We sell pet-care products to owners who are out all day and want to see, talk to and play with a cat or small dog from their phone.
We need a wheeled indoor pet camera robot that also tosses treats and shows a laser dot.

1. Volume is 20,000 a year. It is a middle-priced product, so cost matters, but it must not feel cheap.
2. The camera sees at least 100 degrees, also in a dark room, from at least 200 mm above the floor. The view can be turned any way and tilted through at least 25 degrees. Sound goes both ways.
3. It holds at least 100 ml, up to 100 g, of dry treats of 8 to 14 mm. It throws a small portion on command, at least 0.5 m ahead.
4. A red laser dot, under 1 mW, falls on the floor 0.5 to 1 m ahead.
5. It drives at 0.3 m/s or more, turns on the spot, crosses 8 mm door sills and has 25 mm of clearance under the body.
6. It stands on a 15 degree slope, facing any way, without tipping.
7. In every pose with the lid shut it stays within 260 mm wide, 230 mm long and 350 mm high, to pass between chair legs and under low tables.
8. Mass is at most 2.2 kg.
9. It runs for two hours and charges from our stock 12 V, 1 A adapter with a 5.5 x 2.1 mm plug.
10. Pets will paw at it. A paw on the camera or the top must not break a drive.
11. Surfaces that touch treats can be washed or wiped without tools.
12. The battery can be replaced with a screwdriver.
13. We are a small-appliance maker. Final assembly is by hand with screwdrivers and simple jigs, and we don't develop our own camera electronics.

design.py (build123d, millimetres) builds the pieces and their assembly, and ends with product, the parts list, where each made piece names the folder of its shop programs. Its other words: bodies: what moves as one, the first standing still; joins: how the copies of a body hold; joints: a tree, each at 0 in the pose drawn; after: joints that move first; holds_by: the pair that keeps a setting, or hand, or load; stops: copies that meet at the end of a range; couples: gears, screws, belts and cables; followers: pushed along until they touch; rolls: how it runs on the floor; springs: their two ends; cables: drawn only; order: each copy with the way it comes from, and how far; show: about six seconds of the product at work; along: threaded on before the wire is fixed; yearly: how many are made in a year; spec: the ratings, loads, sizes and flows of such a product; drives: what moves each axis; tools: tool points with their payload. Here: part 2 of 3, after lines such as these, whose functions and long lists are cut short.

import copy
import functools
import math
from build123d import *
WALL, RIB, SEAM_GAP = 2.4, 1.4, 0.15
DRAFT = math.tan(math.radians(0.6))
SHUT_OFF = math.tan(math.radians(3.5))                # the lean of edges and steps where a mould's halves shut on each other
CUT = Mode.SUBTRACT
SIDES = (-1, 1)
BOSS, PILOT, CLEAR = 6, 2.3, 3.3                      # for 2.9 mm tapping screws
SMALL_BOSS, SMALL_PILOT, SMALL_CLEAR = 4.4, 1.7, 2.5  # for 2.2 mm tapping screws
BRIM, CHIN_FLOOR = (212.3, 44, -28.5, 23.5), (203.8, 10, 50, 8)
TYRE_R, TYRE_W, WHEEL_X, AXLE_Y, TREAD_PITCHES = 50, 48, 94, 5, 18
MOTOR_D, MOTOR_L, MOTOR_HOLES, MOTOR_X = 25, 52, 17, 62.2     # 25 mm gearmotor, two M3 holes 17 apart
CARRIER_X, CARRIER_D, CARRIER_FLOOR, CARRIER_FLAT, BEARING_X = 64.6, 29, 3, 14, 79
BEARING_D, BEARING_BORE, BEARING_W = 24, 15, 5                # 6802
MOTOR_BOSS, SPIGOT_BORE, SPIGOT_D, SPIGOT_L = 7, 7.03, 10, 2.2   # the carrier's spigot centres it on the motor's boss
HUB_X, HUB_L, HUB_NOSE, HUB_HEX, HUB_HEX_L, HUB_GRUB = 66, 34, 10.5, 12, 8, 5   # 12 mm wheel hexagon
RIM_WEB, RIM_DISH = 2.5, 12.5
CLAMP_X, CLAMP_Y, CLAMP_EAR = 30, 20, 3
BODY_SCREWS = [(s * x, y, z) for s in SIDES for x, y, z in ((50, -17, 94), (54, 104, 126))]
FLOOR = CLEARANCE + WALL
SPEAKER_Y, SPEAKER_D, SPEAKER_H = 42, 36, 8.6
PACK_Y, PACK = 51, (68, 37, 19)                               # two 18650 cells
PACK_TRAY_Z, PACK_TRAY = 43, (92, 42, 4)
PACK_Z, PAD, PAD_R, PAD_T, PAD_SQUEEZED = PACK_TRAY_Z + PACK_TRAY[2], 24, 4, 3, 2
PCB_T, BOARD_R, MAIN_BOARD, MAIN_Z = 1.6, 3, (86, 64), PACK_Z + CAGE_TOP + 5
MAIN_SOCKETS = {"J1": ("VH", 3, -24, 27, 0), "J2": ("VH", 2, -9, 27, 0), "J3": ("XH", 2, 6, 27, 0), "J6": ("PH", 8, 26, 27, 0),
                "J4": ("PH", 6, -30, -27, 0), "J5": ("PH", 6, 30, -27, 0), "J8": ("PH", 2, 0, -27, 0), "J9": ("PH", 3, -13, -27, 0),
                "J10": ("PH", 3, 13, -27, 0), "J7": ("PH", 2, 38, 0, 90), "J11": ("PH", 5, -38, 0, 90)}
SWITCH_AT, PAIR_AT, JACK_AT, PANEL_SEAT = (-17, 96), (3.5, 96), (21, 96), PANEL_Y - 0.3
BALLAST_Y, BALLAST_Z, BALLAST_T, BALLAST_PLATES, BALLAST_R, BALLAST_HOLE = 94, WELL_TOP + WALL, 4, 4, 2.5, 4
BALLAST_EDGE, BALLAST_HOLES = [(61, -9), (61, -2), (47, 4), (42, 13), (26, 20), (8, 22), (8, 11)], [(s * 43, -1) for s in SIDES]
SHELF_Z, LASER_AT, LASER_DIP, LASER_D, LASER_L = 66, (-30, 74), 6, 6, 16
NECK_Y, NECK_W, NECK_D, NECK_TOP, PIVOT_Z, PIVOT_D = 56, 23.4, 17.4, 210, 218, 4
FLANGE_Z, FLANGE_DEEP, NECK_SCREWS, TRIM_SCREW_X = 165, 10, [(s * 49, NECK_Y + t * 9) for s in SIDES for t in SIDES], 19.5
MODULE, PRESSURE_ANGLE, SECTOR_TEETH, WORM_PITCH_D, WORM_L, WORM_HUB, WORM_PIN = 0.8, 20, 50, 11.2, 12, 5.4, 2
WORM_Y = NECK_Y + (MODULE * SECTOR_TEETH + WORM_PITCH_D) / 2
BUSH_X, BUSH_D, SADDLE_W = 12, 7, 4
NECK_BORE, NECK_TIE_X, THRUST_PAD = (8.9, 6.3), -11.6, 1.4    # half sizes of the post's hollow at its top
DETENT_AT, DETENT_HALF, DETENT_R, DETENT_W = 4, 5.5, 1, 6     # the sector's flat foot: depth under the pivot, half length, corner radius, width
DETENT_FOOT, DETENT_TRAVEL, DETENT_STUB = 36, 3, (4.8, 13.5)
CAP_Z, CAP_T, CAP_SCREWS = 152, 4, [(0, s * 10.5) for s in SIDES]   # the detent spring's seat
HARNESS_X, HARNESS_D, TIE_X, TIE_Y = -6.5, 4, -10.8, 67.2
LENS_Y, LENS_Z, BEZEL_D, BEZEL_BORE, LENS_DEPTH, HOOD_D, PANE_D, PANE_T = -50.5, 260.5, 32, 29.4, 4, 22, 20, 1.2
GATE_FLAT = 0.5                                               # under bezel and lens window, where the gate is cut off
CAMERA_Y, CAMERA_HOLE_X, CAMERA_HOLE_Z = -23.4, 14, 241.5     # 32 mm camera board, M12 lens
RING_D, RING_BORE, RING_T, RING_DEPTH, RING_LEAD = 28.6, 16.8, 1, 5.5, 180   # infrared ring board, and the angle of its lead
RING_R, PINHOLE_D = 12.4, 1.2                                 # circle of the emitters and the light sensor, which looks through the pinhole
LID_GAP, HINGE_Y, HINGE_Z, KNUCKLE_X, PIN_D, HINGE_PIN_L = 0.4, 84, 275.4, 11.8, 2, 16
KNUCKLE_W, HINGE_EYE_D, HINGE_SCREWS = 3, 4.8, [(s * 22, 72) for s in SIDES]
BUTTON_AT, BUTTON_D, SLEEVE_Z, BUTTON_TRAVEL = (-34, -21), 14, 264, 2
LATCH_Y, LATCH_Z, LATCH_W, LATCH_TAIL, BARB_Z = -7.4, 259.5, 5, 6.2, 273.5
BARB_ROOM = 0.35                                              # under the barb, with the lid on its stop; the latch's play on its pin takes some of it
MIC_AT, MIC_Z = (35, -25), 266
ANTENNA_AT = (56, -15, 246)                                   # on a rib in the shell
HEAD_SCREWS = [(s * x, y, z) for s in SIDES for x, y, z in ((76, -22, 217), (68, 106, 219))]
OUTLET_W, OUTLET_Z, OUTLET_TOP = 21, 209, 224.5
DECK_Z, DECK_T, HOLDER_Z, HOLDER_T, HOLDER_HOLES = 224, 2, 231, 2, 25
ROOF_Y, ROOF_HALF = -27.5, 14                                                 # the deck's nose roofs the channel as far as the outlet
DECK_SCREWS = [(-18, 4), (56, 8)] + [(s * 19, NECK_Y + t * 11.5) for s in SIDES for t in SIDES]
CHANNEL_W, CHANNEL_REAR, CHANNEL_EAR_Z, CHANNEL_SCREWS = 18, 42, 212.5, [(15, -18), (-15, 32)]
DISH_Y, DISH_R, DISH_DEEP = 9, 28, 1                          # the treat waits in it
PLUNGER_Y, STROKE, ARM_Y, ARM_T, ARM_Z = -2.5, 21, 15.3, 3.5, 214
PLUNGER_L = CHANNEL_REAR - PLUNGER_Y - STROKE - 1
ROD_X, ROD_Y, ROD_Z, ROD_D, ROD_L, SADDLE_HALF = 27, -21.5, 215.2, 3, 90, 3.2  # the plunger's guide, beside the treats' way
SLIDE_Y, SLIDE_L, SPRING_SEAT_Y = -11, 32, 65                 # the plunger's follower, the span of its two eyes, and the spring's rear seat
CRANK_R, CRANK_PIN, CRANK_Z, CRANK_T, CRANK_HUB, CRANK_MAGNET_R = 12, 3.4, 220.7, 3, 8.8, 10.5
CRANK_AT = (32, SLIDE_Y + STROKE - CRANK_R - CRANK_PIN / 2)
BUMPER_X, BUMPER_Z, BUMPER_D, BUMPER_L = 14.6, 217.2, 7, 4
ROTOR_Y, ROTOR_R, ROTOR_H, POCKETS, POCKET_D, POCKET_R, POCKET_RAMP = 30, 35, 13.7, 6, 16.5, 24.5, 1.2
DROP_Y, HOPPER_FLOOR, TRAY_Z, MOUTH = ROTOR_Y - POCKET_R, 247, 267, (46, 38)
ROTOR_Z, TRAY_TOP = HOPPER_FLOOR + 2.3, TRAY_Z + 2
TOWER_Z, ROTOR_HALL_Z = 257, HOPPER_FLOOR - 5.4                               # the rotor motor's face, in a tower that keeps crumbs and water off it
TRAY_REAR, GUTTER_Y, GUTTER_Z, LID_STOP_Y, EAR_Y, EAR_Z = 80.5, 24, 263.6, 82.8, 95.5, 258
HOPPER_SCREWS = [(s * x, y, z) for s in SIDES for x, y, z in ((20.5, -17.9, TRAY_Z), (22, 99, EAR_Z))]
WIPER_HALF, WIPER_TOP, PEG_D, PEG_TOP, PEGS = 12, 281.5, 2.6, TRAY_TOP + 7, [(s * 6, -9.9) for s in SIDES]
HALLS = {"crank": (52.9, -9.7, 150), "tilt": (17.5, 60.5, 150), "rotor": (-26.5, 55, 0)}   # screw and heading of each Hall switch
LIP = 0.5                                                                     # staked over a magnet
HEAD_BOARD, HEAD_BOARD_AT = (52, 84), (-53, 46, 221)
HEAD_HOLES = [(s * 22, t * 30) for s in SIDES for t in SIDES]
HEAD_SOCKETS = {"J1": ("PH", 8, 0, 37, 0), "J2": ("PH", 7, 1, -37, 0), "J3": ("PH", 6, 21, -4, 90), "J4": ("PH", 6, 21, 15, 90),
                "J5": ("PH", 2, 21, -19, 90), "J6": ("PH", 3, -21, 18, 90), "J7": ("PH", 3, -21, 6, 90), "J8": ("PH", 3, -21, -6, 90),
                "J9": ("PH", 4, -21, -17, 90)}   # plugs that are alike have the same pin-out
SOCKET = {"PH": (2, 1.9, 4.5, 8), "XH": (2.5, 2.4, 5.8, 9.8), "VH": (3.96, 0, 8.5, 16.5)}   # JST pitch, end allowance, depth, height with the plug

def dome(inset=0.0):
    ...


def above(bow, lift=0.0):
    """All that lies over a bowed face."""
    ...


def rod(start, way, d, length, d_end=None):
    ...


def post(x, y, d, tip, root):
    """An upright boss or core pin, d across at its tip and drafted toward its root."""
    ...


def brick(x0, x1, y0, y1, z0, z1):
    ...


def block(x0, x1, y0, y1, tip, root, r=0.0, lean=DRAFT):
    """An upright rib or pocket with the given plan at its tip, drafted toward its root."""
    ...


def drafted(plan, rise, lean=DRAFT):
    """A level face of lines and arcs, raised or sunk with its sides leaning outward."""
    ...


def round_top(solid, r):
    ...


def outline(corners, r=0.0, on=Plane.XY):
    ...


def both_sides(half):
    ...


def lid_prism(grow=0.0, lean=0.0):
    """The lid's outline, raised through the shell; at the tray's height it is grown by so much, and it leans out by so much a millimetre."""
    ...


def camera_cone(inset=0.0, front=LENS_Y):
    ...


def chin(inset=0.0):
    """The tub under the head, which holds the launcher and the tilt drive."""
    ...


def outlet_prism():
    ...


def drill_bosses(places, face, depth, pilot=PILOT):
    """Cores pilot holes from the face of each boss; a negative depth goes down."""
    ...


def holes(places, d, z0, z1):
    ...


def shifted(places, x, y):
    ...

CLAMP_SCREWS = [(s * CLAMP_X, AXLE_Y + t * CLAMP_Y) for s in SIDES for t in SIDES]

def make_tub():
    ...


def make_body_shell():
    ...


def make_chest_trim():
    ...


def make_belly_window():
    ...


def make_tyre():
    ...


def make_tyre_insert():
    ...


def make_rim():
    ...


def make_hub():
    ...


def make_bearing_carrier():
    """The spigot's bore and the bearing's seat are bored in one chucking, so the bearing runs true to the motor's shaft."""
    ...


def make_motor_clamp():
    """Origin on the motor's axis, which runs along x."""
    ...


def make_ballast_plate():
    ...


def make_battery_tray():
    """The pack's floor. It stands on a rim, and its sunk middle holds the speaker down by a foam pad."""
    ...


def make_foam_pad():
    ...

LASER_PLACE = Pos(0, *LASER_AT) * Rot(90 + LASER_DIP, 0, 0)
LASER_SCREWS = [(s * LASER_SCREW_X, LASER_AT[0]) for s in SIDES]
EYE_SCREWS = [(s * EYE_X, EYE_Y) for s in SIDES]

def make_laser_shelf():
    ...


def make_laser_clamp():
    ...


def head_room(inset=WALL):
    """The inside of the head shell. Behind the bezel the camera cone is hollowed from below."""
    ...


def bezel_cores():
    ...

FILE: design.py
def make_head_shell():
    (bx, by), (ax, ay, az) = BUTTON_AT, ANTENNA_AT
    with BuildPart() as room:
        add(head_room())
        add([post(x, y, BOSS - 0.4, z, 300) for x, y, z in HEAD_SCREWS], mode=CUT)
        add([post(x, y, BOSS - 0.4, z + 2, 300) for x, y, z in HOPPER_SCREWS], mode=CUT)
        add([post(bx, by, BUTTON_D + 3.2, SLEEVE_Z, 300), post(*MIC_AT, 8.6, MIC_Z - 2.5, 300)], mode=CUT)
        add(block(ax, ax + RIB, ay - 12, ay + 12, az - 4.5, 300), mode=CUT)
    with BuildPart() as shell:
        add(dome())
        add(camera_cone())
        fillet(shell.edges(Select.NEW), 4)
        add(room.part, mode=CUT)
        add(above(BRIM), mode=Mode.INTERSECT)
        add(lid_prism(LID_GAP), mode=CUT)
        add(post(bx, by, BUTTON_D + 0.35, 283, SLEEVE_Z - 1), mode=CUT)
        add(block(bx - 1, bx + 1, by + 5, by + 10, SLEEVE_Z + 4, SLEEVE_Z - 1), mode=CUT)   # keyway for the button
        add(bezel_cores(), mode=CUT)
        holes([MIC_AT], 6, MIC_Z - 3, MIC_Z)
        add(post(*MIC_AT, 4, MIC_Z + 2.5, MIC_Z - 1), mode=CUT)
        holes([MIC_AT], 1.2, MIC_Z, 285)
        for x, y, z in HEAD_SCREWS:
            drill_bosses([(x, y)], z, 13)
        for x, y, z in HOPPER_SCREWS:
            drill_bosses([(x, y)], z + 2, 8.3)
    return shell.part


def head_wells(grow=0.0):
    return [post(x, y, 6.2 + 2 * grow, z - WALL + grow, 190) for x, y, z in HEAD_SCREWS]


@functools.cache
def base_room(inset):
    """All that lies over the head's underside, so far above its outer face."""
    with BuildPart() as room:
        add(above(BRIM, inset - WALL / 2))
        add(chin(inset))
    return room.part


def rod_bed():
    return rod((ROD_X, ROD_Y - 0.2, ROD_Z), (0, 1, 0), ROD_D, ROD_L + 0.4)


def make_head_base():
    bx, by, bz = HEAD_BOARD_AT
    with BuildPart() as fittings:
        add([post(x, y, 9.4, z, 190) for x, y, z in HEAD_SCREWS])
        add([post(x, y, BOSS - 0.4, DECK_Z, 190) for x, y in DECK_SCREWS])
        add([post(x, y, SMALL_BOSS, CHANNEL_EAR_Z, 190) for x, y in CHANNEL_SCREWS])
        add([post(x, y, SMALL_BOSS, bz, 185) for x, y in shifted(HEAD_HOLES, bx, by)])
        add([block(s * (BUSH_X + 1.2), s * (BUSH_X + 1 + SADDLE_W - 0.6), NECK_Y - 7, NECK_Y + 7, PIVOT_Z, 190) for s in SIDES])
        add([block(ROD_X - SADDLE_HALF, ROD_X + SADDLE_HALF, y0, y1, ROD_Z, 190) for y0, y1 in ((ROD_Y - 3, ROD_Y + 4), (SPRING_SEAT_Y, ROD_Y + ROD_L + 1.8))])
        add(post(0, WORM_Y, 7.4, PIVOT_Z - WORM_L / 2, 190))   # the worm's thrust face, greased: it bears the nose-heavy head
    with BuildPart() as room:
        add(base_room(WALL))
        add(fittings.part, mode=CUT)
    with BuildPart() as base:
        add(base_room(0))
        add(dome(WALL + 0.2), mode=Mode.INTERSECT)
        add(room.part, mode=CUT)
        add(outlet_prism(), mode=CUT)
        add(brick(-12.6, 12.6, NECK_Y - 11.7, NECK_Y + 14, 195, 216), mode=CUT)   # its two ends are the tilt's hard stops
        add(brick(-3.2, 3.2, NECK_Y, WORM_Y - 4.3, 195, 216), mode=CUT)
        add(rod((-20, NECK_Y, PIVOT_Z), (1, 0, 0), BUSH_D, 40), mode=CUT)
        holes([(0, WORM_Y)], WORM_PIN_D + 0.2, PIVOT_Z - WORM_L / 2 - WORM_PIN - 0.3, PIVOT_Z)
        add(head_wells(), mode=CUT)
        for x, y, z in HEAD_SCREWS:
            holes([(x, y)], CLEAR, z - 4, z + 1)
        drill_bosses(DECK_SCREWS, DECK_Z, -14)
        add(rod_bed(), mode=CUT)
        drill_bosses(CHANNEL_SCREWS, CHANNEL_EAR_Z, -5.3, SMALL_PILOT)
        drill_bosses(shifted(HEAD_HOLES, bx, by), bz, -7, SMALL_PILOT)
    return base.part


def lid_eye():
    """The window in the lid's leg that the latch's barb enters."""
    return brick(BUTTON_AT[0] - 2.9, BUTTON_AT[0] + 2.9, LATCH_Y - 10, LATCH_Y + 4, BARB_Z - BARB_ROOM, BARB_Z + 3.8)


def make_lid():
    x = BUTTON_AT[0]
    with BuildPart() as room:
        add(dome(WALL))
        add([block(s * (KNUCKLE_X - KNUCKLE_W / 2), s * (KNUCKLE_X + KNUCKLE_W / 2), HINGE_Y - 3.8, HINGE_Y + 3.8, HINGE_Z - 1.5, 300) for s in SIDES], mode=CUT)
        with BuildPart(mode=CUT) as leg:
            add(block(x - 4.8, x + 4.8, LATCH_Y + 1.5, LATCH_Y + 3.2, TRAY_TOP, 300))
            chamfer(leg.edges().filter_by(Axis.X).group_by(Axis.Z)[0].sort_by(Axis.Y)[0], 0.7)
    with BuildPart() as lid:
        add(dome())
        add(room.part, mode=CUT)
        add(lid_prism(), mode=Mode.INTERSECT)
        add(lid_eye(), mode=CUT)
        r = HINGE_EYE_D / 2 + 0.03   # cradles of the hinge eyes
        add([rod((-20, HINGE_Y, HINGE_Z), (1, 0, 0), 2 * r, 40), brick(-20, 20, HINGE_Y - r, HINGE_Y + r, HINGE_Z - 3, HINGE_Z)], mode=CUT)
    return lid.part


def make_hinge_eye():
    """Solvent-bonded in the lid's cradle; origin where its flange bears."""
    bore, r = PIN_D / 2 + 0.1, HINGE_EYE_D / 2
    with BuildPart() as eye:
        with BuildSketch(Plane.XZ):
            Polygon((bore, -1), (r + 0.8, -1), (r + 0.8, 0), (r, 0), (r, KNUCKLE_W), (bore + 0.3, KNUCKLE_W), (bore, KNUCKLE_W - 0.3), align=None)
        revolve(axis=Axis.Z)
    return eye.part


def make_lid_button():
    x, y = BUTTON_AT
    foot = SLEEVE_Z - 1.2
    with BuildPart() as room:
        add(post(x, y, BUTTON_D - 3, 285, foot - 1))
        add(dome(1.8), mode=Mode.INTERSECT)
        add(block(x - 7, x + 7, y - 0.6, y + 0.6, foot, 286), mode=CUT)
    with BuildPart() as button:
        add(post(x, y, BUTTON_D, 283, foot))
        add(dome(), mode=Mode.INTERSECT)
        add(rod((x, y, foot), (0, 0, 1), BUTTON_D + 2.2, 1.2))                  # flange
        add(block(x - 0.7, x + 0.7, y + 6, y + 8, SLEEVE_Z + 3.5, foot + 0.5))  # key
        add(room.part, mode=CUT)
    return button.part


def make_latch():
    """Origin on its pin, which runs along x: the button presses the front arm, the spring the tail, and the barb holds the lid."""
    nose, pad, barb = BUTTON_AT[1] - LATCH_Y, SLEEVE_Z - 1.2 - LATCH_Z, BARB_Z - LATCH_Z
    with BuildPart() as latch:
        with BuildSketch(Plane.YZ):
            Polygon((nose - 3, pad - 3), (-3, -1.6), (LATCH_TAIL + 2.4, -1.6), (LATCH_TAIL + 2.4, 1), (1.1, 1), (1.1, barb), (2.9, barb), (2.9, barb + 0.5),
                    (0.6, barb + 3.4), (-1.1, barb + 3.4), (-1.1, 1.2), (nose + 3, pad - 1.2), (nose + 2, pad), (nose - 3, pad), align=None)
            Circle(2.8)
            Circle(PIN_D / 2 + 0.1, mode=CUT)
        extrude(amount=1.5, both=True)
        with BuildSketch(Plane.YZ):
            Circle(2.4)
            Circle(PIN_D / 2 + 0.1, mode=CUT)
        extrude(amount=LATCH_W / 2, both=True)
        add(rod((0, LATCH_TAIL, 0.5), (0, 0, 1), 2.8, 2.8))
    return latch.part


def make_camera_bezel():
    """The emitters shine through it. Origin in the middle of its face; z points into the head."""
    skirt, bore = BEZEL_BORE / 2 - 0.1, HOOD_D / 2 + 0.05
    with BuildPart() as bezel:
        with BuildSketch(Plane.XZ):
            Polygon((bore + 0.2, 0), (BEZEL_D / 2, 0), (BEZEL_D / 2, 1.5), (skirt, 1.5), (skirt - 0.1, RING_DEPTH), (skirt - 1.1, RING_DEPTH), (skirt - 1.2, 1.5),
                    (bore, 1.5), (bore, 0.2), align=None)
        revolve(axis=Axis.Z)
        holes([(0, -RING_R)], PINHOLE_D, 0, 1.5)
        split(bisect_by=Plane.XZ.offset(BEZEL_D / 2 - GATE_FLAT), keep=Keep.BOTTOM)
    return bezel.part


def make_lens_hood():
    """Opaque to infrared: it runs from the face to behind the ring board, and keeps the emitters' light off the window and the lens."""
    r, collar = HOOD_D / 2, RING_BORE / 2 - 0.05
    with BuildPart() as hood:
        with BuildSketch(Plane.XZ):
            Polygon((PANE_D / 2 + 0.05, 0), (r, 0), (r, 2), (collar + 1, LENS_DEPTH + 0.4), (collar + 1, RING_DEPTH), (collar, RING_DEPTH),
                    (collar - 0.1, RING_DEPTH + 2), (7.25, RING_DEPTH + 2), (7.2, LENS_DEPTH), (PANE_D / 2 - 0.9, PANE_T), (PANE_D / 2 + 0.05, PANE_T), align=None)
        revolve(axis=Axis.Z)
    return hood.part


def make_lens_window():
    with BuildPart() as pane:
        Cylinder(PANE_D / 2, PANE_T, align=(Align.CENTER, Align.CENTER, Align.MIN))
        split(bisect_by=Plane.XZ.offset(PANE_D / 2 - GATE_FLAT), keep=Keep.BOTTOM)
    return pane.part


# ---------------------------------------------------------------- head frame and tilt drive
WORM_HOLDER = [(s * HOLDER_HOLES / 2, WORM_Y) for s in SIDES]
CRANK_HOLDER = [(CRANK_AT[0], CRANK_AT[1] + s * HOLDER_HOLES / 2) for s in SIDES]
HALL_Z = DECK_Z + DECK_T + 4.6


def make_deck():
    top, seat = DECK_Z + DECK_T, ARM_Y - BUMPER_L
    halls = [HALLS[name][:2] for name in ("crank", "tilt")]
    with BuildPart() as deck:
        with BuildSketch(Plane.XY.offset(DECK_Z)):
            add(outline([(-24, -16), (-ROOF_HALF, ROOF_Y), (ROOF_HALF, ROOF_Y), (20, -23), (40, -23), (62, -9), (62, 14), (33, 32), (33, 70), (24, 78), (24, 96), (-24, 96)], 3))
        extrude(amount=DECK_T)
        add([block(s * (BUSH_X + 1.2), s * (BUSH_X + 1 + SADDLE_W - 0.6), NECK_Y - 7, NECK_Y + 7, PIVOT_Z, DECK_Z + 1) for s in SIDES])
        add(rod((-20, NECK_Y, PIVOT_Z), (1, 0, 0), BUSH_D, 40), mode=CUT)
        add([block(ROD_X - SADDLE_HALF, ROD_X + SADDLE_HALF, y, y + 2.2, ROD_Z, DECK_Z + 1) for y in (ROD_Y - 0.1, SPRING_SEAT_Y + 0.03)])   # cap the guide rod
        add(rod_bed(), mode=CUT)
        add([block(s * 18.4, s * 19.8, NECK_Y - 3, NECK_Y + 3, PIVOT_Z - 1.5, DECK_Z + 1) for s in SIDES])   # shut the pivot pin in
        add([post(x, y, SMALL_BOSS, HOLDER_Z, top - 1) for x, y in WORM_HOLDER + CRANK_HOLDER])
        add([post(x, y, SMALL_BOSS, HALL_Z, top - 1) for x, y in halls])
        add(post(TIE_X, TIE_Y, 3.8, top + 8, top - 1))   # the harness is tied to it
        add(block(BUMPER_X - 3.4, BUMPER_X + 3.4, seat - 2.2, seat - 0.06, BUMPER_Z - 3.6, DECK_Z + 1))   # the bumper's wall, with its gusset and a rib over it
        add([block(BUMPER_X - 0.8, BUMPER_X + 0.8, seat - 8, seat - 1, BUMPER_Z - 3, DECK_Z + 1), block(BUMPER_X - 0.7, BUMPER_X + 0.7, -7, 20, top + 4, top - 1)])
        add(brick(-12.4, 12.4, NECK_Y - 10, NECK_Y + 8.8, DECK_Z - 1, top + 1), mode=CUT)
        add(brick(-8.6, 8.6, NECK_Y, WORM_Y + 2, DECK_Z - 1, top + 1), mode=CUT)
        holes([(0, WORM_Y)], 13.9, DECK_Z - 1, top + 1)
        holes([(0, DROP_Y)], POCKET_D + 4.2, DECK_Z - 1, top + 1)
        holes([CRANK_AT], CRANK_HUB + 1, DECK_Z - 1, top + 1)
        holes(DECK_SCREWS, CLEAR, DECK_Z - 1, top + 1)
        drill_bosses(WORM_HOLDER + CRANK_HOLDER, HOLDER_Z, -5.6, SMALL_PILOT)
        drill_bosses(halls, HALL_Z, -5.8, SMALL_PILOT)
    return deck.part


def make_motor_holder():
    """For an N20 gearmotor: 10 x 12 gearbox, 4 mm boss, two M1.6 holes 9 apart."""
    with BuildPart() as holder:
        add(block(-HOLDER_HOLES / 2 - 3.5, HOLDER_HOLES / 2 + 3.5, -6.8, 6.8, HOLDER_T, 0, 2))
        add(block(-7.5, 7.5, -6.5, 6.5, HOLDER_T + 3, 1, 1))
        add([block(-1.8, 1.8, s * 2.3, s * 4.4, -THRUST_PAD, 0.5, 0.5) for s in SIDES])   # the hub bears on them when it is pushed up
        add(block(-6.1, 6.1, -5.1, 5.1, HOLDER_T, HOLDER_T + 4), mode=CUT)
        holes([(0, 0)], 4.15, 0, 3)
        holes(N20_TAPS, 1.8, 0, 3)
        holes([(s * HOLDER_HOLES / 2, 0) for s in SIDES], SMALL_CLEAR, 0, 3)
    return holder.part


def make_pivot_bush():
    with BuildPart() as bush:
        with BuildSketch(Plane.XZ):
            bore, r = PIVOT_D / 2 + 0.1, BUSH_D / 2
            Polygon((bore + 0.3, 0), (4.8, 0), (4.8, 1), (r, 1), (r, SADDLE_W + 0.7), (r - 0.3, SADDLE_W + 1), (bore + 0.3, SADDLE_W + 1), (bore, SADDLE_W + 0.7),
                    (bore, 0.3), align=None)
        revolve(axis=Axis.Z)
    return bush.part


SECTOR_MAGNET = (13.5, 3)


def magnet_seat(x, y, face, way):
    """A pocket for a 4 x 2 magnet, under the lip that is heat-staked over it; way: +1 or -1, out of the face."""
    return [rod((x, y, face - way * LIP), (0, 0, -way), 4.05, 2), rod((x, y, face - way * 2 * LIP), (0, 0, way), 4 - 2 * LIP, 2 * LIP + 0.1)]


def make_tilt_sector():
    """Origin on the tilt axis, which is z; the teeth point along +x, and the detent bears on the flat foot at -y."""
    pitch_r, step, pressure = MODULE * SECTOR_TEETH / 2, 2 * math.pi / SECTOR_TEETH, math.radians(PRESSURE_ANGLE)
    involute = lambda a: math.tan(a) - a
    half = lambda r: (math.pi * MODULE / 2 - 0.14) / (2 * pitch_r) + involute(pressure) - involute(math.acos(pitch_r * math.cos(pressure) / r))
    radii = (pitch_r - 1.25 * MODULE, pitch_r, pitch_r + MODULE)
    flank = lambda k, s: [(r * math.cos(k * step + s * half(r)), r * math.sin(k * step + s * half(r))) for r in radii]
    teeth, toe = range(-4, 4), DETENT_HALF + DETENT_R
    with BuildPart() as sector:
        with BuildSketch():
            with BuildLine():
                for k in teeth:
                    ThreePointArc(*flank(k, -1))
                    Line(flank(k, -1)[2], flank(k, 1)[2])
                    ThreePointArc(*flank(k, 1))
                    if k != teeth[-1]:
                        Line(flank(k, 1)[0], flank(k + 1, -1)[0])
                Polyline(flank(teeth[-1], 1)[0], (0, 4.5), (0, -2.5), (toe, -2.5), (9.4, -1.5), (11.9, -1.3), (14.3, -4.6), flank(teeth[0], -1)[0])
            make_face()
        extrude(amount=2, both=True)
        with BuildSketch() as foot:
            add(outline(both_sides([(2.5, 0.5), (toe, -2), (toe, -DETENT_AT)])))
            fillet(foot.vertices().group_by(Axis.Y)[0], DETENT_R)
        extrude(amount=DETENT_W / 2, both=True)
        add([post(0, 0, 7, s * (NECK_W / 2 - WALL - 0.15), 0) for s in SIDES])
        add([post(0, 0, PIVOT_D - 0.1, 0, s * 10) for s in SIDES], mode=CUT)
        add(magnet_seat(*SECTOR_MAGNET, 2, 1), mode=CUT)
    return sector.part


def make_detent():
    """Origin on the tilt axis, which is z. It is greased, and presses flat on the sector's foot, which has to push it down with one end:
    90 N x 5.5 mm hold the head without play, it gives way at 0.6 N m with friction, and it springs back."""
    half = lambda depth: NECK_BORE[1] - 0.1 + DRAFT * (depth - PIVOT_Z + NECK_TOP)
    with BuildPart() as detent:
        with BuildSketch():
            add(outline(both_sides([(half(DETENT_AT) - 0.3, -DETENT_AT), (half(DETENT_AT + 1), -DETENT_AT - 1), (half(DETENT_FOOT), -DETENT_FOOT)])))
        extrude(amount=DETENT_W / 2, both=True)
        for s in SIDES:
            extrude(outline(both_sides([(4.2, -DETENT_AT - 3), (4.2, 2 - DETENT_FOOT)]), 0.6, Plane.XY.offset(s)), amount=s * DETENT_W, mode=CUT)
        add(rod((0, 1 - DETENT_FOOT, 0), (0, -1, 0), DETENT_STUB[0], DETENT_STUB[1] + 1))   # guides the spring, and ends the travel
    return detent.part


WORM_LEAD, WORM_ROOT_D, WORM_D = math.pi * MODULE, WORM_PITCH_D - 2.5 * MODULE, WORM_PITCH_D + 2 * MODULE
WORM_HUB_D, WORM_PIN_D, WORM_BORE, WORM_GRUB = 8.8, 4, (3, 7.5), 2   # the bore is reamed for the N20's D-shaft
WORM_CHAMFER = (WORM_D - WORM_HUB_D) / 2                             # to below the root, so that the thread runs out without a feather edge


def worm_gap(d):
    """Width of the worm's groove at a diameter, backlash included."""
    return WORM_LEAD / 2 + 0.04 + (d - WORM_PITCH_D) * math.tan(math.radians(PRESSURE_ANGLE))


def make_worm():
    """Single start, right hand; origin in the middle of the thread."""
    top = WORM_L / 2 + WORM_HUB
    with BuildPart() as groove:
        with BuildSketch(Plane.XZ):
            flank = [(d / 2, -worm_gap(d) / 2) for d in (WORM_ROOT_D, WORM_D + 0.6)]
            Polygon(*flank, *((r, -z) for r, z in flank[::-1]), align=None)
        sweep(path=Edge.make_helix(WORM_LEAD, WORM_LEAD, WORM_PITCH_D / 2), is_frenet=True)
    with BuildPart() as worm:
        Cylinder(WORM_D / 2, WORM_L, rotation=(0, 0, 37))
        chamfer(worm.edges().filter_by(GeomType.CIRCLE), WORM_CHAMFER)
        for turn in range(-3, 3):
            add(groove.part.rotate(Axis.Z, -90).moved(Pos(0, 0, turn * WORM_LEAD)), mode=CUT)
        add(rod((0, 0, WORM_L / 2 - 1), (0, 0, 1), WORM_HUB_D, WORM_HUB + 1))
        add(rod((0, 0, -WORM_L / 2), (0, 0, -1), WORM_PIN_D, WORM_PIN))
        holes([(0, 0)], WORM_BORE[0], top - WORM_BORE[1], top)
        holes([(0, 0)], 2.9, top - WORM_BORE[1] - 1, top)
        add(rod((0, 0, top - WORM_GRUB), (0, 1, 0), 2, 6), mode=CUT)   # M2 set screw
    return worm.part


# ---------------------------------------------------------------- launcher
def channel_mouth():
    """The slant that sets the channel's front against the inside of the chin."""
    return Solid.extrude(outline([(-21.8, 207), (-28.3, 224.5), (-40, 224.5), (-40, 207)], on=Plane.YZ.offset(-20)), (40, 0, 0))


def arm_notch(grow=0.0):
    return block(CHANNEL_W / 2 - 1, 40, ARM_Y - 1.8 - grow, CHANNEL_REAR - 0.7 + grow, ARM_Z - 0.5 - grow, DECK_Z + 1, lean=SHUT_OFF)


def dish(grow=0.0):
    return Solid.make_sphere(DISH_R + grow, Plane((0, DISH_Y, OUTLET_Z - DISH_DEEP + DISH_R), z_dir=(0, 1, 0))) & brick(-9, 9, -9, 30, 200, OUTLET_Z + 0.5)


def make_launch_channel():
    """A smooth trough with nothing in it but the plunger's paddle."""
    w, floor = CHANNEL_W / 2, OUTLET_Z
    with BuildPart() as channel:
        add(block(-w - 1.6, w + 1.6, -30, CHANNEL_REAR + 1.6, floor - 1.4, DECK_Z))
        add(dish(1.4))
        for x, y in CHANNEL_SCREWS:
            add(block(math.copysign(w + 0.8, x), x + math.copysign(3.2, x), y - 3.4, y + 3.4, CHANNEL_EAR_Z, CHANNEL_EAR_Z + 2))
        add(block(-w, w, -35, CHANNEL_REAR, floor, DECK_Z + 1), mode=CUT)
        add([dish(), arm_notch(), channel_mouth()], mode=CUT)
        holes(CHANNEL_SCREWS, SMALL_CLEAR, CHANNEL_EAR_Z, CHANNEL_EAR_Z + 3)
    return channel.part


PADDLE_TOP, SLIDE_TOP = DECK_Z - 0.3, CRANK_Z - 0.3


def plunger_bore():
    return rod((ROD_X, SLIDE_Y - 1, ROD_Z), (0, 1, 0), ROD_D + 0.2, 100)


def make_plunger():
    """A paddle on the arm of a slide. Spring and crank both act at the guide rod, so the paddle runs free of the channel's walls."""
    w, rear, inner, outer, low, eye = CHANNEL_W / 2 - 0.5, PLUNGER_Y + PLUNGER_L, ROD_X - 4.2, ROD_X + 3, ROD_Z - 2.9, 3
    front, back, arm = SLIDE_Y + 0.05, SLIDE_Y + SLIDE_L - 0.04, ARM_Y + 0.08
    heel, toe = CRANK_AT[0] - CRANK_R - 1, CRANK_AT[0] + 2   # the follower's two ends: the crank's pin slips off the outer one
    with BuildPart() as slide:   # follower, rail, arm and the two eyes
        with BuildSketch(mode=Mode.PRIVATE) as plan:
            Polygon((heel, front), (toe, front), (toe, front + eye), (inner + 2.2, front + eye), (inner + 2.2, back - eye), (outer, back - eye), (outer, back), (inner, back),
                    (inner, ARM_Y + ARM_T), (w - 1, ARM_Y + ARM_T), (w - 1, arm), (inner, arm), (inner, front + eye), (heel, front + eye), align=None)
            fillet(plan.vertices().filter_by_position(Axis.X, inner - 1, inner + 3).filter_by_position(Axis.Y, front, back - 1), 1)
        add(drafted(plan.face().moved(Pos(0, 0, low)), SLIDE_TOP - low))
        for y, depth, relief in ((arm - 2, 10, [(0, low), (inner - 1.5, low), (w + 3, ARM_Z), (0, ARM_Z)]), (front - 1, 8, [(toe + 1, low), (toe + 1, ROD_Z + 2), (outer, low)])):
            extrude(outline(relief, on=Plane.XZ.offset(-y)), amount=-depth, mode=CUT)   # over the channel's wall, and over the chin's floor
    with BuildPart() as plunger:
        add(block(-w, w, PLUNGER_Y, rear, OUTLET_Z + 0.15, PADDLE_TOP))
        add(slide.part)
        fillet(plunger.edges(Select.NEW), 0.8)
        add(round_top(block(1.8 - w, w - 1.8, PLUNGER_Y + 1.8, rear - 1.6, PADDLE_TOP - 1.6, OUTLET_Z - 1, 1), 0.9), mode=CUT)
        add(plunger_bore(), mode=CUT)
    return plunger.part


CRANK_MAGNET, CRANK_TOP = (-CRANK_MAGNET_R, 0), HOLDER_Z - THRUST_PAD - 0.2 - CRANK_Z


def make_launch_crank(tapped=True):
    """It turns clockwise: its pin draws the plunger back, holds it there at dead centre while a treat drops, and lets it go 20 degrees on.
    Origin on its axis, in the lower face of its web."""
    with BuildPart() as crank:
        with BuildSketch():
            add(outline([(2.6, 2.6), CRANK_MAGNET, (0, -CRANK_R)]))
            offset(amount=3.1)
        extrude(amount=CRANK_T, taper=1.7)
        add([rod((0, 0, CRANK_T), (0, 0, 1), CRANK_HUB + 0.15, CRANK_TOP - CRANK_T, CRANK_HUB - 0.15), rod((0, -CRANK_R, 0), (0, 0, -1), CRANK_PIN + 0.06, 3.6, CRANK_PIN - 0.14)])
        fillet([e for e in crank.edges().filter_by(GeomType.CIRCLE) if e.is_closed and -0.1 < e.center().Z < CRANK_T + 0.1], 0.3)
        with BuildSketch():   # slips on the N20's 3 mm D-shaft
            Circle(1.51)
            with Locations((2.01, 0)):
                Rectangle(2, 4, mode=CUT)
        extrude(amount=CRANK_TOP, taper=-0.6, mode=CUT)
        add(rod((*CRANK_MAGNET, CRANK_T - 2), (0, 0, 1), 4.05, 2, 4.3), mode=CUT)
        if tapped:
            add(rod((0, 0, CRANK_TOP - WORM_GRUB), (1, 0, 0), 2, 6), mode=CUT)   # M2 set screw
    return crank.part


def make_bumper():
    with BuildPart() as bumper:
        with BuildSketch():
            Circle(BUMPER_D / 2)
        extrude(amount=BUMPER_L)
    return bumper.part


def coil(outer, wire, length):
    """The room that a fitted compression spring takes."""
    with BuildPart() as spring:
        with BuildSketch():
            Circle(outer / 2)
            Circle(outer / 2 - wire, mode=CUT)
        extrude(amount=length)
    return spring.part


LAUNCH_SPRING = (5.5, 0.5, SPRING_SEAT_Y - SLIDE_Y - SLIDE_L)   # outside, wire, fitted length

DETENT_SPRING = (8, 1.4, PIVOT_Z - DETENT_FOOT - CAP_Z)
LATCH_SPRING = (4.4, 0.6, TRAY_Z - LATCH_Z - 1)


def make_launch_spring():
    return coil(*LAUNCH_SPRING)


def make_detent_spring():
    return coil(*DETENT_SPRING)


def make_latch_spring():
    return coil(*LATCH_SPRING)


# ---------------------------------------------------------------- hopper and metering
RING_TOP = ROTOR_Z + ROTOR_H + 0.4
LUG_X, LATCH_FRONT = KNUCKLE_X + KNUCKLE_W / 2 + 0.4, -11
LUGS = [(s * x0, s * x1) for s in SIDES for x0, x1 in ((6.3, 8.9), (LUG_X, LUG_X + 3))]
N20_TAPS, N20_SHAFT = [(s * 4.5, 0) for s in SIDES], 10


@functools.cache
def bowl(grow=0.0):
    """The hopper's inside: the rotor's well, a funnel and an oval mouth."""
    r, (a, b) = ROTOR_R + 0.5 + grow, MOUTH
    ring = lambda z, x, y: Wire([Edge.make_ellipse(x, y, Plane((0, ROTOR_Y, z)))])
    lower = 0.5 * grow
    return Solid.make_loft([ring(HOPPER_FLOOR + 2 - grow, r + 0.01, r), ring(RING_TOP - lower, r + 0.17, r + 0.16), ring(TRAY_TOP - lower, a + grow, b + grow),
                            ring(300, a + grow + (0.4 if not grow else -0.4), b + grow + (0.4 if not grow else -0.4))], ruled=True)


def tower(inset=0.0):
    """It stands under the rotor's cone and holds the rotor's motor by its gearbox."""
    return block(inset - 8, 8 - inset, ROTOR_Y - 7 + inset, ROTOR_Y + 7 - inset, TOWER_Z + 2 - inset, HOPPER_FLOOR + 1 - inset, max(2.4 - 1.3 * inset, 0))


def dais(inset, top, lean=DRAFT):
    """The raised part of the tray, round the bowl. Beside and behind it a gutter lies under the sweep of the lid."""
    plan = outline(both_sides([(100, -60), (100, GUTTER_Y), (53, GUTTER_Y), (53, 54), (34, TRAY_REAR)]), on=Plane.XY.offset(top))
    return drafted(Face(plan.outer_wire().offset_2d(-inset, kind=Kind.INTERSECTION)) if inset else plan, GUTTER_Z + (-1 if inset else 1) - top, lean)


def camera_seat():
    """The flat that the camera's board lies on, and the holes for its screws."""
    return [brick(-17, 17, -60, CAMERA_Y, CAMERA_HOLE_Z - 4, TRAY_TOP + 1),
            *(rod((s * CAMERA_HOLE_X, CAMERA_Y + 5.6, CAMERA_HOLE_Z), (0, -1, 0), SMALL_PILOT, 10) for s in SIDES)]


def make_hopper():
    """Its tray and rim close the whole of the lid's opening, so what misses the bowl is wiped out from above."""
    bx = BUTTON_AT[0]
    with BuildPart() as tray:
        add(brick(-90, 90, -50, 110, GUTTER_Z, 300))
        add(lid_prism(LID_GAP + 0.4, DRAFT), mode=CUT)
        add([brick(-90, 90, -50, 110, GUTTER_Z, GUTTER_Z + 2), dais(0, TRAY_TOP)])
        add(dais(2, TRAY_Z), mode=CUT)
        add(lid_prism(LID_GAP + 2, -DRAFT), mode=Mode.INTERSECT)
        add(dome(WALL + 0.3), mode=Mode.INTERSECT)
    with BuildPart() as hollow:
        add(bowl())
        add(tower(), mode=CUT)
    with BuildPart() as hopper:
        add(bowl(2))
        add(dome(WALL + 0.8), mode=Mode.INTERSECT)
        add(tray.part)
        with BuildSketch(Plane.XY.offset(TRAY_Z)):   # the front ears
            add(outline(both_sides([(14, -17), (16.5, -21.9), (24.5, -21.9), (25.5, -9)]), 1.5))
        extrude(amount=2)
        for s in SIDES:
            add(block(s * 18, s * 26, EAR_Y - 1, 103, EAR_Z + 2, EAR_Z))   # cranked rear ear
            add(block(s * 17.9, s * 26.1, EAR_Y - 2.6, EAR_Y + 0.2, EAR_Z, GUTTER_Z + 0.1) & block(s * 17, s * 27, 70, EAR_Y, GUTTER_Z + 0.1, EAR_Z))
            add(block(s * (CAMERA_HOLE_X - 2), s * (CAMERA_HOLE_X + 2), CAMERA_Y - 0.5, CAMERA_Y + 6.8, CAMERA_HOLE_Z - 3, TRAY_TOP))   # camera lug, and its web
            add(block(s * (CAMERA_HOLE_X - 0.7), s * (CAMERA_HOLE_X + 0.7), CAMERA_Y + 6, -2, HOPPER_FLOOR + 5, TRAY_Z + 1))
            cheek = (bx + s * (LATCH_W / 2 + 0.3), bx + s * (LATCH_W / 2 + 2.7))
            add(block(*cheek, LATCH_FRONT - 0.3, LATCH_Y + 3, LATCH_Z - 3, TRAY_TOP) & block(bx - 9, bx + 9, LATCH_FRONT, 0, TRAY_TOP, LATCH_Z - 4))
            add(block(*cheek, -17, -10, LATCH_Z - 1.5, SLEEVE_Z - 1.2 - BUTTON_TRAVEL))   # the button's stop
        add(post(bx, LATCH_Y + LATCH_TAIL, 2.8, TRAY_Z - 2.3, TRAY_Z + 1))
        add(rod((0, DROP_Y, DECK_Z + 0.4), (0, 0, 1), POCKET_D + 3.6, HOPPER_FLOOR + 0.6 - DECK_Z, POCKET_D + 4.6))
        add(post(*HALLS["rotor"][:2], SMALL_BOSS, ROTOR_HALL_Z, TRAY_Z + 1))
        add(hollow.part, mode=CUT)
        add(rod((0, DROP_Y, DECK_Z), (0, 0, 1), POCKET_D + 1.2, HOPPER_FLOOR + 3 - DECK_Z, POCKET_D + 0.2), mode=CUT)
        add(block(-WIPER_HALF - 0.2, WIPER_HALF + 0.2, -11, 0, TRAY_TOP, 300), mode=CUT)
        add([post(x, y, PEG_D, PEG_TOP, TRAY_Z + 1) for x, y in PEGS])
        add(block(bx - 2, bx + 2, -14, LATCH_Y + 1.4, TRAY_Z - 0.1, 290), mode=CUT)
        add(tower(1.9), mode=CUT)
        holes([(0, ROTOR_Y)], 4.15, TOWER_Z, TOWER_Z + 3)
        holes(shifted(N20_TAPS, 0, ROTOR_Y), 1.8, TOWER_Z, TOWER_Z + 3)
        holes(HINGE_SCREWS, CLEAR, TRAY_Z, TRAY_TOP)
        for x, y, z in HOPPER_SCREWS:
            holes([(x, y)], CLEAR, z - 1, z + 3)
        drill_bosses([HALLS["rotor"][:2]], ROTOR_HALL_Z, 6, SMALL_PILOT)
        add([rod((bx - 9, LATCH_Y, LATCH_Z), (1, 0, 0), PIN_D - 0.04, 16), *camera_seat()], mode=CUT)
    return hopper.part


def make_hinge_bracket():
    """Each hinge pin lies in two lugs, and the tongue stops the open lid, so that a push on the lid stays within this piece."""
    with BuildPart() as bracket:
        with BuildSketch(Plane.XY.offset(TRAY_TOP)):
            add(outline(both_sides([(10, 70.6), (19, 68), (26, 68), (26, TRAY_REAR + 1)]), 2))
        extrude(amount=2)
        for x0, x1 in LUGS:
            with BuildPart():
                with BuildSketch(Plane.YZ):
                    with Locations((HINGE_Y, HINGE_Z)):
                        Circle(2.8)
                    Polygon((71.5, TRAY_TOP + 1), (TRAY_REAR + 1, TRAY_TOP + 0.5), (HINGE_Y + 2, HINGE_Z - 1.8), (HINGE_Y - 1.2, HINGE_Z + 2.4), (71.6, TRAY_TOP + 4), align=None)
                extrude(amount=30, both=True)
                add(block(x0, x1, 60, 90, HINGE_Z + 3, TRAY_Z), mode=Mode.INTERSECT)
        add(brick(-8, 8, TRAY_REAR + 0.2, LID_STOP_Y, TRAY_TOP - 2.9, TRAY_TOP + 2))
        add([post(x, y, BOSS, TRAY_TOP + 8.5, TRAY_TOP + 1) for x, y in HINGE_SCREWS])
        drill_bosses(HINGE_SCREWS, TRAY_TOP + 8.5, -8.6)
        add(rod((-25, HINGE_Y, HINGE_Z), (1, 0, 0), PIN_D - 0.04, 50), mode=CUT)
    return bracket.part


ROTOR_MAGNET = (-14.5, 25.1)
ROTOR_POCKETS = [(POCKET_R * math.sin(k * 2 * math.pi / POCKETS), -POCKET_R * math.cos(k * 2 * math.pi / POCKETS)) for k in range(POCKETS)]


def make_treat_rotor():
    """Origin on its axis, in its lower face. The floor of its bore rests on the shaft's end and sets the gap under it."""
    hub, shaft_end = TOWER_Z + 3.7 - ROTOR_Z, TOWER_Z + N20_SHAFT - ROTOR_Z
    with BuildPart() as hollow:
        add(post(0, 0, 2 * ROTOR_R - 3.4, ROTOR_H - 1.8, -1))
        add([post(x, y, POCKET_D + 3, -2, ROTOR_H) for x, y in ROTOR_POCKETS], mode=CUT)
        fillet(hollow.edges().filter_by(GeomType.BSPLINE), 0.8)
        fillet(hollow.faces().sort_by(Axis.Z)[-1].edges(), 0.75)
        add(rod((0, 0, ROTOR_H - 2), (0, 0, 1), 24, 6.3, 8))
        add([post(0, 0, 8.2, hub, ROTOR_H + 8), post(*ROTOR_MAGNET, 6.6, -2, ROTOR_H)], mode=CUT)
    with BuildPart() as rotor:
        add(post(0, 0, 2 * ROTOR_R - 0.2, ROTOR_H, 0))
        add(rod((0, 0, ROTOR_H), (0, 0, 1), 27, 6.3, 11))
        with PolarLocations(0, 3):   # vanes that stir the pile
            add(Solid.extrude(outline([(4, ROTOR_H), (11.5, ROTOR_H), (11, ROTOR_H + 5), (4, ROTOR_H + 6)], on=Plane.XZ.offset(0.8)), (0, 1.6, 0)))
        add(hollow.part, mode=CUT)
        add([post(x, y, POCKET_D, ROTOR_H + 1, -1) for x, y in ROTOR_POCKETS], mode=CUT)
        add([rod((x, y, ROTOR_H - POCKET_RAMP), (0, 0, 1), POCKET_D, POCKET_RAMP, POCKET_D + 2 * POCKET_RAMP) for x, y in ROTOR_POCKETS], mode=CUT)
        with BuildSketch(Plane.XY.offset(hub)):   # tight on the N20's 3 mm D-shaft
            Circle(1.48)
            with Locations((0, 1.98)):
                Rectangle(4, 2, mode=CUT)
        extrude(amount=shaft_end - hub, mode=CUT)
        add(rod((0, 0, hub), (0, 0, 1), 3.8, 0.7, 1.8), mode=CUT)
        holes([ROTOR_MAGNET], 7, -1, LIP)
        add(magnet_seat(*ROTOR_MAGNET, LIP, -1), mode=CUT)   # staked, as it passes over the drop hole
        add(post(*ROTOR_MAGNET, 2.6, ROTOR_H - 1.8, 2), mode=CUT)
    return rotor.part


def wiper_notch(grow=0.0):
    """The step in the wiper's skirt, where it lies on the hopper's tray."""
    return block(-40, 40, -40, grow - 3, TRAY_TOP + grow, RING_TOP - 1, lean=SHUT_OFF)


def make_wiper():
    """A soft hood over the drop hole: its skirt sweeps all but one pocketful back. It pulls off its two pegs, and then the rotor lifts out for washing."""
    rear, roof = DROP_Y + POCKET_D / 2 + 3, WIPER_TOP
    with BuildPart() as wiper:
        with BuildPart(mode=Mode.PRIVATE) as hood:
            add(block(-WIPER_HALF + 0.2, WIPER_HALF - 0.2, -8.5, rear, roof, RING_TOP))
            fillet([e for e in hood.edges() if e.center().Y > rear - 1 and e.length < 20], 9)
        with BuildPart(mode=Mode.PRIVATE) as room:
            add(block(-WIPER_HALF + 2, WIPER_HALF - 2, -6.7, rear - 1.8, roof - 1.8, RING_TOP - 1))
            fillet([e for e in room.edges() if e.center().Y > rear - 3 and 12 < e.length < 18], 7.2)
        add(hood.part)
        add(room.part, mode=CUT)
        add(wiper_notch(), mode=CUT)
        add(block(-9.5, 9.5, -12.8, -7.5, PEG_TOP + 2, TRAY_TOP, 0.8))
        add([post(x, y, PEG_D - 0.1, PEG_TOP + 0.4, TRAY_TOP - 0.1) for x, y in PEGS], mode=CUT)
    return wiper.part


LID_SPRING_LEGS = ((-35, 8.9), (18, 7.1))   # degrees below forward, length: on the lid, on the hinge bracket
LID_SPRING = (0.7, 2, 14.5 - (LID_SPRING_LEGS[1][0] - LID_SPRING_LEGS[0][0]) / 360, 0.75)   # wire, coil radius, turns, pitch


def lid_spring_leg(k):
    """Where a leg leaves the coil, its way and its length. Origin on the hinge pin, which runs along x."""
    wire, r, turns, pitch = LID_SPRING
    angle, length = math.radians(LID_SPRING_LEGS[k][0]), LID_SPRING_LEGS[k][1]
    way, s = Vector(0, -math.cos(angle), -math.sin(angle)), 1 - 2 * k
    return Vector(s * turns * pitch / 2, s * r * way.Z, -s * r * way.Y), way, length


def make_lid_spring():
    wire, r, turns, pitch = LID_SPRING
    with BuildPart() as spring:
        with BuildSketch(Plane.YZ):
            Circle(r + wire / 2 + 0.03)
            Circle(r - wire / 2 - 0.03, mode=CUT)
        extrude(amount=(turns * pitch + wire) / 2 + 0.03, both=True)
        add([rod(start, way, wire, length) for start, way, length in map(lid_spring_leg, (0, 1))])
    return spring.part


# ---------------------------------------------------------------- bought parts
def turned(*profile):
    with BuildPart() as part:
        with BuildSketch(Plane.XZ):
            Polygon(*profile, align=None)
        revolve(axis=Axis.Z)
    return part.part


def pan_screw(d, length, head, high, point=0.0):
    tip = [(0.1 * d, -length), (d / 2, point - length)] if point else [(0.38 * d, -length), (d / 2, 0.12 * d - length)]
    with BuildPart() as screw:
        add(turned((0, -length), *tip, (d / 2, 0), (head / 2, 0), (head / 2, 0.5 * high), (0.33 * head, high), (0, high)))
        with BuildSketch(Plane.XY.offset(high)):
            Rectangle(0.5 * head, 0.12 * head)
            Rectangle(0.12 * head, 0.5 * head)
        extrude(amount=-0.5 * high, mode=CUT)
    return screw.part


def tapping_screw(d, length):
    return pan_screw(d, length, round(1.9 * d, 1), 0.83 * d, 0.8 * d)


def set_screw(d, length):
    return turned((0, -length), (0.38 * d, -length), (d / 2, 0.12 * d - length), (d / 2, 0), (d / 4, 0), (d / 4, -d / 2), (0, -d / 2))


def dowel(d, length):
    c = d / 10
    return turned((0, 0), (d / 2 - c, 0), (d / 2, c), (d / 2, length - c), (d / 2 - c, length), (0, length))


def ring(bore, outside, high):
    return turned((bore / 2, 0), (outside / 2, 0), (outside / 2, high), (bore / 2, high))


def solid_of(plus, minus=()):
    with BuildPart() as part:
        add(list(plus))
        if minus:
            add(list(minus), mode=CUT)
    return part.part


def upright(d, z0, z1, x=0, y=0):
    return rod((x, y, z0), (0, 0, 1), d, z1 - z0)


WHEEL_MOTOR_TAPS = [(s * MOTOR_HOLES / 2, 0) for s in SIDES]
N20_L, N20_ENCODER = 24, 6


def make_wheel_motor():
    return solid_of([upright(MOTOR_D, -MOTOR_L + 9, 0), upright(MOTOR_BOSS, 0, 2.3), upright(24, -MOTOR_L + 7.4, -MOTOR_L + 9), upright(14, -MOTOR_L + 2, -MOTOR_L + 8),
                     brick(-7, 7, 7.5, 12.5, -MOTOR_L, -MOTOR_L + 8)], [upright(4.05, -6, 3), *(upright(3, -6, 0, x, y) for x, y in WHEEL_MOTOR_TAPS)])


def make_wheel_motor_shaft():
    return solid_of([upright(4, -6, 12)], [brick(-3, 3, -3, -1.5, 4, 13)])


def n20(encoder):
    can = upright(12, -N20_L, -9) & brick(-6, 6, -5, 5, -N20_L, 0)
    tail = [brick(-6, 6, -5, 5, -N20_L - 1.2, -N20_L), upright(9, -N20_L - N20_ENCODER, -N20_L - 1)] if encoder else []
    return solid_of([brick(-6, 6, -5, 5, -9, 0), can, upright(4, 0, 0.7), *tail], [upright(3.05, -4, 1), *(upright(1.6, -2.8, 0, x, y) for x, y in N20_TAPS)])


def make_n20_shaft():
    return solid_of([upright(3, -4, N20_SHAFT)], [brick(-2, 2, 1, 2, 1.5, N20_SHAFT + 1)])


def make_battery():
    with BuildPart() as pack:
        with BuildSketch(Plane.YZ):
            with Locations((0, PACK[2] / 2)):
                RectangleRounded(PACK[1], PACK[2], 8)
        extrude(amount=PACK[0] / 2, both=True)
    return pack.part


def make_speaker():
    r = SPEAKER_D / 2
    return turned((r - 2, 0), (r, 0), (r, 2), (11, 3.6), (10, 3.6), (10, SPEAKER_H), (0, SPEAKER_H), (0, 2), (7, 2))


def make_rocker_switch():
    rocker = Solid.extrude(outline([(-8.3, 2), (8.3, 2), (8.3, 5.1), (-8.3, 3.1)], on=Plane.XZ.offset(5)), (0, 10, 0))
    return solid_of([brick(-9.5, 9.5, -6.35, 6.35, -11, 0), brick(-10.5, 10.5, -7.5, 7.5, 0, 2), rocker, *(brick(s * 3.1, s * 3.9, -2.4, 2.4, -17.1, -11) for s in SIDES)])


def make_charge_socket():
    return turned((0, -13), (3.25, -13), (3.25, -8), (4, -8), (4, 0), (5, 0), (5, 2), (2.85, 2), (2.85, -7), (1, -7), (1, 0), (0, 0))


def make_pairing_button():
    return turned((0, -16), (3.4, -16), (3.4, -8), (4, -8), (4, 0), (5, 0), (5, 1.2), (4.2, 2), (3, 2), (3, 2.8), (0, 2.8))


def make_socket_nut():
    with BuildPart() as nut:
        with BuildSketch():
            RegularPolygon(6.5, 6, major_radius=False, rotation=30)
            Circle(4, mode=CUT)
        extrude(amount=4)
    return nut.part


def make_laser():
    return solid_of([upright(LASER_D, -LASER_L / 2, LASER_L / 2)], [upright(2.5, LASER_L / 2 - 1, LASER_L / 2)])


def make_obstacle_sensor():
    """Origin in its screw hole; emitter and receiver look along -y."""
    return solid_of([brick(-5, 5, -12, 6, 0, 1.2), *(rod((s * 2.3, -8, 2.6), (0, -1, 0), 3, 7) for s in SIDES), brick(-4, 4, 3, 6, 1, 4)], [upright(SMALL_CLEAR, 0, 2)])


def make_hall_switch():
    """Origin in its screw hole; the chip lies 12 along +x."""
    return solid_of([brick(-3, 14, -3.5, 3.5, 0, 1.2), brick(10.5, 13.5, -1.5, 1.5, -1.1, 0)], [upright(SMALL_CLEAR, 0, 2)])


CAMERA_SOCKETS = ((-6, 5), (3, 2.5), (8.5, 1.5))   # x and half width: supply and data, microphone, antenna


def make_camera():
    """Origin on the lens axis, in the board's back; z points into the head."""
    low = CAMERA_HOLE_Z - LENS_Z
    return solid_of([brick(-16, 16, low - 2, low + 30, -1.6, 0), brick(-8, 8, -8, 8, -5.5, -1.6), upright(14.6, -12.6, -5), brick(-11, 11, low + 13, low + 25, 0, 2.8),
                     *(brick(-x - half, -x + half, low + 5, low + 9, 0, 2.8) for x, half in CAMERA_SOCKETS)],
                    [upright(12, -13, -4), *(upright(2.4, -2, 1, s * CAMERA_HOLE_X, low) for s in SIDES)])


def make_lens():
    """Origin in its front; z points into the head."""
    with BuildPart() as lens:
        with BuildSketch(Plane.XZ):
            with BuildLine():
                Polyline((5.2, 0.6), (5.6, 0), (7, 0), (7, 4), (6, 4), (6, 16.5), (0, 16.5), (0, -1.2))
                TangentArc((0, -1.2), (5.2, 0.6), tangent=(1, 0))
            make_face()
        revolve(axis=Axis.Z)
    return lens.part


def make_cable_tie():
    """Origin in its post; the harness lies beside that, along +x."""
    span = HARNESS_X - TIE_X
    with BuildPart() as tie:
        with BuildSketch():
            with Locations((span / 2, 0)):
                SlotCenterToCenter(span, 5.7)
                SlotCenterToCenter(span, 3.9, mode=CUT)
            with Locations((span / 2, 4.2)):
                Rectangle(4, 3.4)
        extrude(amount=2.5)
    return tie.part


def make_socket(series, pins):
    """A keyed JST socket with its plug in it."""
    pitch, ends, deep, high = SOCKET[series]
    half = (pins * pitch + ends) / 2
    return solid_of([brick(-half, half, -deep / 2, deep / 2, 0, high - 2), brick(0.4 - half, half - 0.4, 0.5 - deep / 2, deep / 2 - 0.8, high - 2, high)],
                    [brick(-0.6, 0.6, deep / 2 - 0.6, deep, 2, high)])


# ---------------------------------------------------------------- places
def axle(s, x):
    return Plane((s * x, AXLE_Y, TYRE_R), x_dir=(0, s, 0), z_dir=(s, 0, 0)).location


def facing(at, way):
    return Plane(at, z_dir=way).location


UP, DOWN, FRONT, REAR, LEFT, RIGHT = (0, 0, 1), (0, 0, -1), (0, -1, 0), (0, 1, 0), (1, 0, 0), (-1, 0, 0)
FLIP = Rot(0, 180, 0)
MAIN_AT = (0, PACK_Y, MAIN_Z)
PIVOT = (0, NECK_Y, PIVOT_Z)
SECTOR_PLACE = Plane(PIVOT, x_dir=REAR, z_dir=LEFT).location
LOOKING = lambda y: Pos(0, y, LENS_Z) * Rot(-90, 0, 0) * Rot(0, 0, 180)
WORM_TOP = PIVOT_Z + WORM_L / 2 + WORM_HUB
HOLDERS = [Pos(0, WORM_Y, HOLDER_Z), Pos(*CRANK_AT, HOLDER_Z) * Rot(0, 0, -90)]
ON_HOLDER = Pos(0, 0, HOLDER_T) * FLIP
HALL_PLACES = [Pos(*HALLS["crank"][:2], HALL_Z) * Rot(0, 0, HALLS["crank"][2]), Pos(*HALLS["tilt"][:2], HALL_Z) * Rot(0, 0, HALLS["tilt"][2]),
               Pos(*HALLS["rotor"][:2], ROTOR_HALL_Z) * Rot(180, 0, 0)]
TIES = [(NECK_TIE_X, NECK_Y, FLANGE_Z - 8), (TIE_X, TIE_Y, DECK_Z + DECK_T + 3.5)]
ANTENNA_PLACE = Plane(Vector(ANTENNA_AT) + Vector(-4.5 * DRAFT, 0, 0), x_dir=(0, 1, 0), z_dir=(-1, 0, -DRAFT)).location
TOWER_AT, ON_PANEL = Pos(0, ROTOR_Y, TOWER_Z), lambda at, y=PANEL_SEAT: Pos(at[0], y, at[1]) * Rot(-90, 0, 0)
SOCKETS = [(board, ref, series, pins, Pos(at) * Pos(x, y, PCB_T) * Rot(0, 0, turn))
           for board, at, table in (("Main board", MAIN_AT, MAIN_SOCKETS), ("Head board", HEAD_BOARD_AT, HEAD_SOCKETS)) for ref, (series, pins, x, y, turn) in table.items()]


def sockets(series, pins):
    socket = make_socket(series, pins)
    return [place * socket for _, _, kind, count, place in SOCKETS if (kind, count) == (series, pins)]


def socket_copies(board):
    kinds = [(series, pins) for _, _, series, pins, _ in SOCKETS]
    return [f"Socket {series}{pins}-{kinds[:k + 1].count((series, pins))}" for k, (on, _, series, pins, _) in enumerate(SOCKETS) if on == board]


if __name__ == "__main__":
    tyre, insert, rim, hub, carrier, clamp = make_tyre(), make_tyre_insert(), make_rim(), make_hub(), make_bearing_carrier(), make_motor_clamp()
    wheel_motor, wheel_shaft, n20_shaft, holder, bush = make_wheel_motor(), make_wheel_motor_shaft(), make_n20_shaft(), make_motor_holder(), make_pivot_bush()
    pad, eye, hall, magnet = make_foam_pad(), make_obstacle_sensor(), make_hall_switch(), solid_of([upright(4, 0, 2)])
    inner_ring, outer_ring = ring(BEARING_BORE, 17.9, BEARING_W), ring(18.1, BEARING_D, BEARING_W)
    long_screw, screw, small_screw, plate = tapping_screw(2.9, 13), tapping_screw(2.9, 9.5), tapping_screw(2.2, 6.5), make_ballast_plate()
    m4, m3, m16, grub, washer = pan_screw(4, 10, 8, 3.1), pan_screw(3, 10, 5.6, 2.4), pan_screw(1.6, 4, 3.2, 1.3), set_screw(3, 4), ring(4.3, 9, 0.8)
    hub_end = HUB_X + HUB_L + RIM_WEB
    assembly = Compound(children=[
        Location() * make_tub(),  # Tub-1
        Location() * make_body_shell(),  # Body shell-1
        Location() * make_chest_trim(),  # Chest trim-1
        Location() * make_belly_window(),  # Belly window-1
        *[Pos(x, y, z - WALL) * FLIP * screw for x, y, z in BODY_SCREWS],  # Body screw
        *[axle(s, MOTOR_X) * wheel_motor for s in SIDES],  # Wheel gearmotor
        *[axle(s, MOTOR_X) * wheel_shaft for s in SIDES],  # Wheel gearmotor shaft
        *[axle(s, CARRIER_X) * carrier for s in SIDES],  # Bearing carrier
        *[axle(s, CARRIER_X + CARRIER_FLOOR) * Pos(x, y) * m3 for s in SIDES for x, y in WHEEL_MOTOR_TAPS],  # Wheel motor screw
        *[axle(s, BEARING_X) * outer_ring for s in SIDES],  # Wheel bearing outer ring
        *[axle(s, BEARING_X) * inner_ring for s in SIDES],  # Wheel bearing inner ring
        *[axle(s, HUB_X) * hub for s in SIDES],  # Hub
        *[axle(s, HUB_X + HUB_GRUB) * facing((0, -5.5, 0), FRONT) * grub for s in SIDES],  # Hub set screw
        *[axle(s, WHEEL_X) * rim for s in SIDES],  # Rim
        *[axle(s, WHEEL_X) * Rot(180, 0, 0) * tyre for s in SIDES],  # Tyre
        *[axle(s, WHEEL_X) * insert for s in SIDES],  # Tyre insert
        *[axle(s, hub_end) * washer for s in SIDES],  # Wheel washer
        *[axle(s, hub_end + 0.8) * m4 for s in SIDES],  # Wheel screw
        *[Pos(s * CLAMP_X, AXLE_Y, TYRE_R) * clamp for s in SIDES],  # Motor clamp
        *[Pos(x, y, TYRE_R + CLAMP_EAR) * screw for x, y in CLAMP_SCREWS[1::2]],  # Clamp screw
        Location() * make_laser_shelf(),  # Laser shelf-1
        *[Pos(x, y, TYRE_R + CLAMP_EAR + 2) * long_screw for x, y in CLAMP_SCREWS[::2]],  # Shelf screw
        LASER_PLACE * make_laser(),  # Laser-1
        Location() * make_laser_clamp(),  # Laser clamp-1
        *[Pos(x, y, LASER_AT[1] + 2) * small_screw for x, y in LASER_SCREWS],  # Laser screw
        *[Pos(x, y, SHELF_Z + 7) * eye for x, y in EYE_SCREWS],  # Obstacle sensor
        *[Pos(x, y, SHELF_Z + 8.2) * small_screw for x, y in EYE_SCREWS],  # Obstacle sensor screw
        Pos(0, SPEAKER_Y, FLOOR) * make_speaker(),  # Speaker-1
        Pos(0, SPEAKER_Y, PACK_TRAY_Z - PAD_T) * pad,  # Foam pad-1
        Pos(0, PACK_Y, PACK_Z + PACK[2]) * pad,  # Foam pad-2
        Pos(0, PACK_Y, PACK_TRAY_Z) * make_battery_tray(),  # Battery tray-1
        *[Pos(0, BALLAST_Y, BALLAST_Z + k * BALLAST_T) * plate for k in range(BALLAST_PLATES)],  # Ballast plate
        *[Pos(x, BALLAST_Y + y, BALLAST_Z + BALLAST_PLATES * BALLAST_T) * tapping_screw(3.5, 25) for x, y in BALLAST_HOLES],  # Ballast screw
